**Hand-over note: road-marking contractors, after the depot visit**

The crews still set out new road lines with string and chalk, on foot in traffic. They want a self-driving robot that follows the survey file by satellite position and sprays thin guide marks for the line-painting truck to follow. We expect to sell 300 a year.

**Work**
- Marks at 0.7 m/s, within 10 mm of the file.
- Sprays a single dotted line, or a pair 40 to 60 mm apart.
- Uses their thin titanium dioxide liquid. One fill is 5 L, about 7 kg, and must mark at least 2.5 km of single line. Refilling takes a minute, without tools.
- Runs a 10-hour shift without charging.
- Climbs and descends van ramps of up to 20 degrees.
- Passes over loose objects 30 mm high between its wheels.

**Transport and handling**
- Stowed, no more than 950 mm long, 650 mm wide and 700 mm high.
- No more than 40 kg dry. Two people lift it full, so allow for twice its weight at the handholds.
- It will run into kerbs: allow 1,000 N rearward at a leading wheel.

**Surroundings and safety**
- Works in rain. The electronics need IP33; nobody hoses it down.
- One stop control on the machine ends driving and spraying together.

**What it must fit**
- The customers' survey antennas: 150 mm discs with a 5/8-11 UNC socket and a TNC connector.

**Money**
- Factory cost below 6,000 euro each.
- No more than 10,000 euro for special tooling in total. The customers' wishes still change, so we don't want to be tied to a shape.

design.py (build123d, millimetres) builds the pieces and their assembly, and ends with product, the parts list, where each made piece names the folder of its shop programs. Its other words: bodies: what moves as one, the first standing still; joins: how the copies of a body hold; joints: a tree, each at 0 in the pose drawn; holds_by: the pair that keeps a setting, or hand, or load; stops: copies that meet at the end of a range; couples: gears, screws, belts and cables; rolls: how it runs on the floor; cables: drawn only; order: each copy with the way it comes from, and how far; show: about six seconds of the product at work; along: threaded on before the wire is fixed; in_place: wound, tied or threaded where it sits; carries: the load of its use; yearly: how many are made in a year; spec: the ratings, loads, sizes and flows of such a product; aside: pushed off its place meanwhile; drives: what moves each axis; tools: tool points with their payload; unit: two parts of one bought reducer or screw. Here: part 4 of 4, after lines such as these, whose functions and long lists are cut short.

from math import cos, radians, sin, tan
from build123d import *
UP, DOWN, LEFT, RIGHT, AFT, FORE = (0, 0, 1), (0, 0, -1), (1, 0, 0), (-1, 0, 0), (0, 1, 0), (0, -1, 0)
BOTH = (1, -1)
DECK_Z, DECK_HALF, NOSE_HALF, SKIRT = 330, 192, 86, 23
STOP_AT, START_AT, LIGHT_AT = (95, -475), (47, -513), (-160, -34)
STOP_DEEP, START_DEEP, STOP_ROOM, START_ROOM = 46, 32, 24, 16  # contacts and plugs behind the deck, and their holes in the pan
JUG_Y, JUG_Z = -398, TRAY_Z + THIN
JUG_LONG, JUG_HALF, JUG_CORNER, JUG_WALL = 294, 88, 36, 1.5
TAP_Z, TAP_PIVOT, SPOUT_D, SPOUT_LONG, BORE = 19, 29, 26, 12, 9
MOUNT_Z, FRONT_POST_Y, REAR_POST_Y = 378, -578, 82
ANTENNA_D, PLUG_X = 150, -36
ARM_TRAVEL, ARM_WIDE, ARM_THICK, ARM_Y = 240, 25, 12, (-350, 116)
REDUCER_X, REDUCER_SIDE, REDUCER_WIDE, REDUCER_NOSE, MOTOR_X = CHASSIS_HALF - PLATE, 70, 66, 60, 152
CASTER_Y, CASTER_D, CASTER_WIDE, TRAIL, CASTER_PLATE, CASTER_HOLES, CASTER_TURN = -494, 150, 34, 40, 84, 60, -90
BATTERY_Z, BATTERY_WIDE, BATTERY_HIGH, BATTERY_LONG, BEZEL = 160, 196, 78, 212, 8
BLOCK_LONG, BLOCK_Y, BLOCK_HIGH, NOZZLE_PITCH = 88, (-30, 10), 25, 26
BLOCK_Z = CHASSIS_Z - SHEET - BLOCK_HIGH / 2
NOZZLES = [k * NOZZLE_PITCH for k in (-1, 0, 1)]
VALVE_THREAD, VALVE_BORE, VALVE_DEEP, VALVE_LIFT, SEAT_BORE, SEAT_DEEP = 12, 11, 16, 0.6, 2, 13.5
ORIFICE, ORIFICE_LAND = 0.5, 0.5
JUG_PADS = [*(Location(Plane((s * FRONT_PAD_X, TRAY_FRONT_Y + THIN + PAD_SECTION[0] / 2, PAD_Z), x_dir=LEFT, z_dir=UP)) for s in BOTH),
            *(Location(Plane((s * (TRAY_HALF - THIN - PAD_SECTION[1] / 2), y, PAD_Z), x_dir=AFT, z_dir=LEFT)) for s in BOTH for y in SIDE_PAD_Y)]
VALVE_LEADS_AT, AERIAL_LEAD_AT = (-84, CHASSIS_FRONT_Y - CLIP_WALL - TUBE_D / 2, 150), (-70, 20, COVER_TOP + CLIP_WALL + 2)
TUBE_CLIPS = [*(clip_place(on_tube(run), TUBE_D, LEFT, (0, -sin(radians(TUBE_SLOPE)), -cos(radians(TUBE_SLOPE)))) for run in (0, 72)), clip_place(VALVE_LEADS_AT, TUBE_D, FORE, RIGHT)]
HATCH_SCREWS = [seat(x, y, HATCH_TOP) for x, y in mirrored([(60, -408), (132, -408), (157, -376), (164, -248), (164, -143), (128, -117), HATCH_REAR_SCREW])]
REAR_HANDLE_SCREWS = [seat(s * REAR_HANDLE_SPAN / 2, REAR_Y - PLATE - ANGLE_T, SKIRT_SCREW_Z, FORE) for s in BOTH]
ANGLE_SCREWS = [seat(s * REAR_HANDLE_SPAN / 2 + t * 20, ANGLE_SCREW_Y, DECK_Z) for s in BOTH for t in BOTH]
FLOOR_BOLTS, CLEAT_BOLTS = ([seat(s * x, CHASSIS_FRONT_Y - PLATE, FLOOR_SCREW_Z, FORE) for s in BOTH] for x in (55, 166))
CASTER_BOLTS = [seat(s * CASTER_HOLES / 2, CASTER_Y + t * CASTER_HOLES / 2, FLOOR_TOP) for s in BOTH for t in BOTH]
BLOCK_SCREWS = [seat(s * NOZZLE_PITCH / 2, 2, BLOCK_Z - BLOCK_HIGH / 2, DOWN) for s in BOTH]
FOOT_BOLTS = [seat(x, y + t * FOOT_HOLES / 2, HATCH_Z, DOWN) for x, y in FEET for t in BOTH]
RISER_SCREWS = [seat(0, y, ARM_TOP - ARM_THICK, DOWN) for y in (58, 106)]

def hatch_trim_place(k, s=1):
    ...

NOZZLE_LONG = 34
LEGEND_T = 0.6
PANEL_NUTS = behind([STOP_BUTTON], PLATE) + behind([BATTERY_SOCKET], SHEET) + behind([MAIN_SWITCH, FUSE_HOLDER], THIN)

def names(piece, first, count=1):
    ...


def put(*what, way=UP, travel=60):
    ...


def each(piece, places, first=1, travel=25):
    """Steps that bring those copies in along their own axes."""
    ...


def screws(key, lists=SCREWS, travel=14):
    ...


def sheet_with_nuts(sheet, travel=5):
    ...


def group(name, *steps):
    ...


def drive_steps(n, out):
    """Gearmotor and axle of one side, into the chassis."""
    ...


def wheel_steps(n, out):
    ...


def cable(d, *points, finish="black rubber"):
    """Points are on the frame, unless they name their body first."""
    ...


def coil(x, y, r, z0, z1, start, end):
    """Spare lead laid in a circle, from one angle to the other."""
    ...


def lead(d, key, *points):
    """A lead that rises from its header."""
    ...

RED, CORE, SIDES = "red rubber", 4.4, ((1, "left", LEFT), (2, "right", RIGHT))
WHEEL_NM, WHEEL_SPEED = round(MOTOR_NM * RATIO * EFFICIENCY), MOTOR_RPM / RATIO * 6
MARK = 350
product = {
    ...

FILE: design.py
    # The driver ramps every start and stop at 1.4 m/s2: a wheel then needs 18 N m up a 20 degree slope with a full jug, and the caster of an empty robot
    # would lift there at 2.0 m/s2. Its peak, 10 A a motor, is the reducer's rating and is for steps. It reverses at 0.3 m/s at most, so that a stop by the
    # brakes (1.7 J) cannot tip it on that slope (3 J), and it comes down slopes of more than 10 degrees backward, where its wheels keep their grip.
    "drives": [
        *({"joint": f"{side} wheel", "by": [f"Motor stator-{n}", f"Motor rotor-{n}"], "rated": WHEEL_NM, "peak": 45, "speed": WHEEL_SPEED, "brake": True} for n, side, _ in SIDES),
        *({"joint": f"valve {n}", "by": [f"Valve coil-{n}", f"Valve plunger-{n}"], "rated": 8, "peak": 8, "speed": 150} for n in (1, 2, 3)),
    ],
    "rolls": {"along": FORE, "wheels": [["left wheel", "Tyre-1"], ["right wheel", "Tyre-2"]]},
    "tools": [{"on": "Tank tray-1", "at": [0, JUG_Y + JUG_LONG / 2, JUG_Z + 50], "payload_kg": 7}],
    "carries": [{"on": ["Tank tray-1"], "newtons": 70}],
    # Rails
    #   48 V, 30 A fuse in the pack: battery, rear inlet, main switch. The pack is charged out of the robot by its own lead, so no live contact is outside.
    #   48 V, 20 A breaker in the main switch: through the contactor to the motor driver (2 x 5 A rated, 2 x 10 A peak); single cores of 4 mm2.
    #   48 V, 5 A panel fuse beside the main switch: converter (2.7 A); single cores of 1 mm2.
    #   24 V, 5 A: converter to the controller board (3 A fuse); from there the receiver, modem and stack light.
    #   24 V behind the stop button's first contact, 1.2 A: contactor, precharge relay, pump and three valves, each on a low-side output of the board.
    #   24 V behind its second contact, 10 mA: the driver's torque-off input, which also closes the brakes.
    #   5 V, 1 A and 3.3 V: regulators on the board; inertial unit, radio, the pump's gate driver, microcontroller and CAN transceiver.
    # Each motor, brake and encoder has its own lead to the driver, which takes its orders over CAN and makes the 24 V for the brakes. Without the contactor the brakes close.
    # The board charges the driver through the precharge resistor (1.2 A) before it closes the contactor, and only if the mirror contact shows that this had opened.
    "cables": [
        # 48 V: the pack's lead of 2 x 2.5 mm2, then plus and minus to the driver, the precharge unit across the contactor, and the converter's branch
        cable(9, (82, 59.5, 223), (81, 77, 226), (78, 90, 239), (75, 94, 256), (72, 89, 274), (69, 74, 286), (68, 54.5, 288), finish=RED),
        cable(CORE, (63, 23.5, 288), (61, 10, 290), (46, -4, 298), (-20, -14, 310), (-84, -80, 319), (-100, -180, 308), (-116, -220, 292), (-136, -230, 286), (-155, -231, 285), finish=RED),
        cable(CORE, (-155, -232, 275), (-134, -231, 275), (-108, -212, 284), (-90, -160, 302), (-40, -82, 312), (20, -44, 316), (42, -36, 309), (50, -35, 290), finish=RED),
        cable(CORE, (50, -55, 290), (48, -57, 304), (36, -69, 313), (21, -84, 309), (15, -91, 298), (14, -92, 286), finish=RED),
        cable(CORE, (73, 23.5, 288), (75, 8, 290), (86, -22, 300), (82, -58, 311), (54, -82, 315), (32, -91, 306), (26, -92, 286)),

        cable(3.6, (53, -32, 290), (54, -29, 300), (53, -18, 304), (49, -6, 293), (47, -4, 274), finish=RED),
        cable(3.6, (46, -52, 290), (42, -48, 300), (34, -34, 302), (34, -14, 292), (40, -6, 284), (41, -4, 274), finish=RED),
        cable(CORE, (-155, -240, 280), (-138, -242, 281), (-122, -252, 283), (-118, -267, 285), (-128, -280, 285), (-145, -282, 285), finish=RED),
        cable(2.6, (-145, -282, 275), (-128, -280, 275), (-110, -262, 276), (-100, -225, 274), (-98, -180, 276), (-96, -110, 284), (-80, -68, 296), (-72, -60, 280), finish=RED),
        cable(2.6, (-64, -60, 280), (-60, -62, 292), (-40, -70, 297), (10, -76, 298), (28, -86, 297), (30, -90, 286)),
        # Motors, brakes and encoders
        *(cable(6, (s * 66, -100, 286), (s * 69, -100, 302), (s * 90, -100, 310), (s * 125, -100, 290), (s * 149, -100, 240), (s * MOTOR_X, -100, 198), finish="orange rubber") for s in BOTH),
        *(cable(3.5, (s * 66, -128, 286), (s * 70, -128, 298), (s * 92, -129, 300), (s * 125, -131, 276), (s * 149, -133, 228), (s * MOTOR_X, -133, 194)) for s in BOTH),
        *(cable(4, (s * 66, -156, 286), (s * 71, -156, 298), (s * 92, -155, 296), (s * 122, -153, 270), (s * 148, -151, 226), (s * MOTOR_X, -151, 194)) for s in BOTH),
        # Controller board
        lead(5, "supply", (-52, -206, 270), (-50, -170, 300), (-44, -90, 304), (-36, -40, 303), (-29, -20, 295), (-28, -16, 280)),
        lead(4, "light", (-35, -208, 276), (-60, -184, 304), (-96, -146, 308), (-126, -90, 306), (-140, -58, 298), (-154, -40, 296), (*LIGHT_AT, 308), (*LIGHT_AT, 323)),
        lead(4, "contactor", (-10, -206, 272), (0, -170, 310), (46, -96, 322), (68, -56, 310), (72, -45, 290)),
        lead(3, "precharge", (3, -208, 276), (16, -172, 316), (62, -96, 322), (92, -46, 312), (88, -16, 294), (74, -4, 285), (72, -2, 274)),
        lead(4, "driver", (18, -208, 270), (11, -192, 296), (3, -172, 301), (0, -164, 286)),
        lead(3, "inertial", (38, -206, 270), (34, -170, 302), (6, -96, 304), (5, -60, 290), (7, -53, 274)),
        lead(4, "receiver", (-70, -268, 260), (-92, -262, 270), (-110, -257, 263), (-114, -256, 249)),
        lead(3, "modem", (58, -244, 254), (70, -250, 262), (81, -255, 257), (84, -256, 247)),
        lead(3, "radio", (62, -276, 260), (100, -294, 266), (138, -290, 256), (146, -287, 239)),
        lead(4, "stop", (-50, -296, 270), (-45, -304, 289), (-43, -318, 295), (-40, -345, 298), (16, -400, 294), (60, -446, 270), (86, -468, 267), (*STOP_AT, DECK_Z + LEGEND_T - STOP_DEEP)),
        lead(3, "start", (-33, -297, 270), (-35, -305, 289), (-37, -318, 295), (-33, -342, 296), (0, -420, 296), (28, -480, 286), (43, -506, 285), (*START_AT, DECK_Z - START_DEEP)),
        lead(4, "pump", (-20, -297, 262), (-32, -304, 282), (-37, -318, 289), (-34, -336, 289), (-18, -380, 286), (-4, -420, 276), (0, -430, 261)),
        *(lead(2.5, "valves", (-70 + u, -234 + v, 256), (-82 + u, -223 + v, 248), *((-86 + u, -220 + v, z) for z in (230, 206)), (-85 + u, -204 + v, 182),
               *((VALVE_LEADS_AT[0] + u, VALVE_LEADS_AT[1] + v, z) for z in (162, 150, 138)), (-83 + u, -191 + v, 118), (-80 + u, -180, 104 + v), (-69 + u, -120, 98 + v),
               (-64 + u, -84, 96 + v), (-63 + u, -70, 95 + v), (-52 + u, -60 + v, 86), (x - 12, -54 + v, 81), (x, -50, BLOCK_Z - 11))
          for (u, v), x in zip(((-1.4, 0.8), (1.4, 0.8), (0, -1.6)), NOZZLES)),
        cable(4, (PLUG_X, FRONT_POST_Y, 459), (PLUG_X - 2, FRONT_POST_Y, 430), (-50, -582, 380), *coil(0, -560, 56, 352, 339, 225, 585), (-12, -607, 341), (2, -590, 352), (1, -568, 358),
              (0, -555, 346), (0, -553, 329), (-2, -544, 317), (-8, -515, 317), (-16, -450, 316), (-40, -365, 296), (-43, -318, 289), (-52, -302, 287), (-96, -293, 280), (-116, -290, 266),
              (-118, -290, 249)),
        cable(4, ("arm", PLUG_X, REAR_POST_Y, 459), ("arm", PLUG_X - 2, REAR_POST_Y, 420), ("arm", -44, 88, 365), ("arm", -36, 108, 320), (0, 134, 312),
              *coil(48, 126, 30, 318, 332, 120, -450), (24, 100, 324), (0, 104, 305), (-26, 96, 292), (-39, 64, 288), (-40, 40, 288), (-42, 26, 280), (-50, 20, 263),
              *((AERIAL_LEAD_AT[0] + u, *AERIAL_LEAD_AT[1:]) for u in (8, 0, -8)), (-94, 16, 260), (-108, -8, 268), (-112, -80, 280),
              (-110, -170, 268), (-114, -210, 268), (-118, -222, 249)),
        # Whip leads, over the left edge of the deck
        cable(2.5, (141, -260, 338), (156, -232, 342), (172, -198, 342), (190, -184, 338), (201, -180, 315), (205, -174, 286), (198, -169, 275), (186, -168, 274), (172, -172, 275),
              (160, -220, 268), (160, -252, 252), (160, -258, 239)),
        cable(2.5, (143, -191, 338), (165, -186, 341), (188, -174, 340), (203, -165, 318), (208, -162, 288), (199, -163, 277), (186, -164, 276), (168, -167, 282), (130, -200, 280),
              (114, -222, 264), (112, -226, 247)),
    ],
    "order": [
        *sheet_with_nuts("Chassis-1", 45), {"put": names("Corner seal", 1, 4), "in_place": "poured"},
        *(step for n, _, out in SIDES for step in drive_steps(n, out)),
        *(group(f"cleat {n}", *sheet_with_nuts(f"Corner cleat-{n}")) for n in (1, 2)), *(put(f"@cleat {n}", travel=120) for n in (1, 2)), *screws("cleats"),
        group("cradle", *sheet_with_nuts("Battery cradle-1")), put("@cradle", travel=220), *screws("cradle"),
        group("cover", *sheet_with_nuts("Battery cover-1"), put("Motor driver-1", "Converter-1", "Contactor-1", "Precharge unit-1", "Inertial unit-1", "Lead clip-1"), *screws("cover units"), *screws("lead clip")),
        put("@cover", travel=220), *screws("cover"),
        group("shell", *sheet_with_nuts("Rear shell-1"), put("Power socket-1", "Sheet grommet-2", way=AFT, travel=25), put("Panel nut-2", way=FORE, travel=25)),
        put("@shell", way=AFT, travel=240), put("Plate grommet-1", way=LEFT, travel=10), *screws("shell"),
        group("beam", *sheet_with_nuts("Nozzle beam-1")), put("@beam", way=DOWN), *screws("beam"), put("Sheet grommet-3", way=FORE, travel=10),
        group("manifold", put("Manifold-1"), *(put(*(f"Valve {part}-{n}" for part in ("coil", "plunger", "tip", "ring")), way=FORE, travel=25) for n in (1, 2, 3)),
              put(*names("Nozzle", 1, 3), way=DOWN, travel=10), put("Inlet fitting-1", way=LEFT, travel=10), put("Flush cock-1", way=RIGHT, travel=10)),
        put("@manifold", way=DOWN, travel=40), *each("Manifold screw", BLOCK_SCREWS, travel=40), put("Nozzle guard-1", way=DOWN), *screws("guard"),
        group("floor", *sheet_with_nuts("Front floor-1"), put(*names("Standoff", 1, 4), way=DOWN, travel=15), put("Plate grommet-2", way=DOWN, travel=10), put("Floor grommet-1", travel=10),
              {"put": names("Corner seal", 5, 2), "in_place": "poured"},
              group("keel", *sheet_with_nuts("Caster beam-1"), put("Caster pad-1")), put("@keel", way=DOWN), *screws("caster beam"),
              put("Caster plate-1", "Caster fork-1", "Caster wheel-1", "Caster tyre-1", way=DOWN), *each("Caster bolt", CASTER_BOLTS, travel=50),
              *({"put": [nut], "path": [[0, 0, -14], [0, 90 * t, 0]]} for nut, t in zip(names("Caster nut", 1, 4), BOTH + BOTH)),
              group("filter", put("Filter hanger-1"), put("Filter-1", "Filter cap-1", "Filter elbow-1", way=LEFT), *screws("filter")),
              put("@filter", way=DOWN), *screws("hanger")),
        put("@floor", way=FORE), *screws("floor"), *each("Cleat bolt", CLEAT_BOLTS, travel=20),
        put("Receiver-1", "Modem-1", "Radio-1", "Pump-1", "Controller board-1", travel=120), *screws("floor units"), *screws("board"),
        group("wall", put("Splash wall-1"), put("Sheet grommet-1", "Wall seal-1", way=AFT, travel=10)), put("@wall", travel=120), *screws("wall"),
        {"put": ["Pressure hose-1"], "in_place": "threaded"}, {"put": names("Hose clip", 3, 2), "in_place": "opened"},
        put("Hose guard-1", way=DOWN), *screws("hose guard"),
        *each("Tube clip", TUBE_CLIPS, travel=12), *screws("tube clips"), {"put": ["Feed tube-1"], "in_place": "threaded"},
        group("cowl", *sheet_with_nuts("Cowl-1"), put("Main switch-1", "Fuse holder-1", way=RIGHT, travel=50), *each("Panel nut", PANEL_NUTS[2:], 3, 50),
              put("Prow grommet-1", way=FORE, travel=10)),
        put("@cowl", travel=120), *screws("cowl"),
        group("deck", *sheet_with_nuts("Deck-1"), put(*names("Hatch standoff", 1, len(HATCH_SCREWS)), way=DOWN, travel=10), {"put": names("Corner seal", 7, 2), "in_place": "poured"},
              put("Plate grommet-3", "Stop legend-1", travel=10), put("Stop button-1", "Start button-1", travel=50),
              put("Light base-1", "Green lens-1", "Amber lens-1", "Red lens-1", "Light ring-1", "Light ring-2", "Light cap-1", travel=25),
              *screws("light"), put("Panel nut-1", "Start button nut-1", way=DOWN, travel=50), put("Front handle-1", way=FORE), put("Rear handle-1", way=AFT), *screws("front handle"),
              put(*names("Skirt angle", 1, 2), way=DOWN, travel=30), *each("Angle screw", ANGLE_SCREWS, travel=12), *each("Rear handle screw", REAR_HANDLE_SCREWS, travel=20),
              group("bracket", put("Antenna bracket-1"), put("Antenna post-1"), put("Post screw-1", way=DOWN)), put("@bracket"), *screws("bracket"),
              group("pan", *sheet_with_nuts("Nose pan-1"), put("Pan grommet-1", travel=10)), put("@pan", way=DOWN, travel=45), *screws("pan")),
        put("@deck"), *screws("deck"), *screws("skirt"), *screws("ties"),
        # The hose's free end is bent aside while the jug goes in, and is then pushed on
        {"put": ["Suction hose-1"], "in_place": "threaded"}, {"put": ["Hose clip-2"], "in_place": "opened"},
        put("Hatch gasket-1", travel=20),
        group("hatch", put("Hatch-1"),
              *(put(strip, way=-Plane(hatch_trim_place(k, s)).y_dir, travel=15) for strip, k, s in (
                  ("Hatch front trim-1", 0, 1), ("Hatch flank trim-1", 1, 1), ("Hatch flank trim-2", 1, -1),
                  ("Hatch side trim-1", 2, 1), ("Hatch side trim-2", 2, -1), ("Hatch rear trim-1", 3, 1))),
              put(*names("Tray foot", 1, 4)), *each("Foot bolt", FOOT_BOLTS), put(*names("Foot nut", 1, 8), travel=11)),
        put("@hatch"), *screws("hatch"),
        group("arm", put("Antenna arm-1"), put("Guide rail-1", *names("Guide carriage", 1, 2)), put(*names("Rail screw", 1, 6), travel=25),
              {**put(*names("Rail screw", 7, 3), travel=25), "aside": dict.fromkeys(names("Guide carriage", 1, 2), [0, -140, 0])}, put("Arm buffer-1", travel=15),
              put("Riser-1"), *each("Riser screw", RISER_SCREWS),
              put("Slide knob-1", way=AFT, travel=15),
              group("post", put("Post plate-1"), put("Antenna post-2"), put("Post screw-2", way=DOWN, travel=25)), put("@post"), *screws("post plate"),
              group("bridge", *sheet_with_nuts("Guide bridge-1")), put("@bridge", travel=45), *screws("carriage"), put("Clamp screw-1", way=RIGHT, travel=25)),
        put("@arm"), *screws("bridge"),
        group("tray", put("Tank tray-1"), put(*names("Jug pad", 1, len(JUG_PADS)), travel=35), put(*names("Tray side trim", 1, 2), travel=15), put("Tray rear trim-1", *names("Tray front trim", 1, 2), travel=15)),
        put("@tray"), *screws("tray"),
        *(put(f"Antenna base-{n}", f"Antenna radome-{n}", f"Antenna plug-{n}", travel=25) for n in (1, 2)), *(put(f"Whip-{n}", f"Whip magnet-{n}") for n in (1, 2)),
        *(step for n, _, out in SIDES for step in wheel_steps(n, out)),
        put("Battery-1", way=AFT, travel=BATTERY_LONG + 10), put("Thumb screw-1", "Thumb screw-2", way=AFT, travel=25),
        group("jug", put("Jug-1"), put("Filler cap-1", travel=25), put("Vent plug-1", travel=10), put("Tap body-1", "Tap lever-1", way=FORE, travel=20),
              group("coupling", put("Coupling body-1", "Coupling sleeve-1"), put("Tap strainer-1", way=AFT, travel=20)), put("@coupling", way=FORE, travel=20)),
        put("@jug", travel=45), {"put": ["Hose clip-1"], "in_place": "opened"}, {"put": ["Jug strap-1"], "in_place": "opened"},
        put("Remote-1", "Remote stick-1", "Remote stick-2", "Remote screen-1", "Remote button-1", "Remote strap-1", travel=70),
    ],
    "show": [
        {"move": {"antenna arm": ARM_TRAVEL, "swivel": CASTER_TURN}, "seconds": 1.2},
        {"move": {"valve 2": VALVE_LIFT}, "seconds": 0.1},
        {"move": {"roll": 2 * MARK, "caster wheel": 535}, "seconds": 1, "steady": True},
        {"move": {"valve 2": 0}, "seconds": 0.1},
        {"move": {"roll": 3 * MARK, "caster wheel": 802}, "seconds": 0.5, "steady": True},
        {"move": {"valve 1": VALVE_LIFT, "valve 3": VALVE_LIFT}, "seconds": 0.1},
        {"move": {"roll": 4 * MARK, "caster wheel": 1070}, "seconds": 0.5, "steady": True},
        {"move": {"valve 1": 0, "valve 3": 0}, "seconds": 0.1},
        {"move": {"swivel": CASTER_TURN + 180}, "seconds": 0.5},
        {"move": {"roll": 3 * MARK, "caster wheel": 1337}, "seconds": 2},
    ],
    "spec": {
        "grams": 38000,
        "volts": 48, "watts": 72, "run_hours": 10,
        "ip": 33,  # of the sealed bay behind the splash wall; the vented nose is open, and drains through its floor
        "loads": [{"on": "Front handle-1", "newtons": 300, "way": UP}, {"on": "Rear handle-1", "newtons": 600, "way": UP},  # carried with a full jug, at 2 g
                  {"on": "Post plate-1", "newtons": 160, "way": UP, "at": [0, ARM_Y[1], MOUNT_Z]},
                  {"on": "Caster fork-1", "newtons": 1000, "way": AFT, "at": [0, CASTER_Y, CASTER_D / 2]}],  # a kerb
        "flows": [{"of": "titanium dioxide in water", "bar": 3, "in": [0, JUG_Y - 6, JUG_Z + TAP_Z], "out": [0, 0, BLOCK_Z - BLOCK_HIGH / 2 - NOZZLE_LONG + ORIFICE_LAND / 2],
                   "open": {"valve 2": VALVE_LIFT}, "shut": {"valve 2": 0}, "bore": ORIFICE}],
    },
}
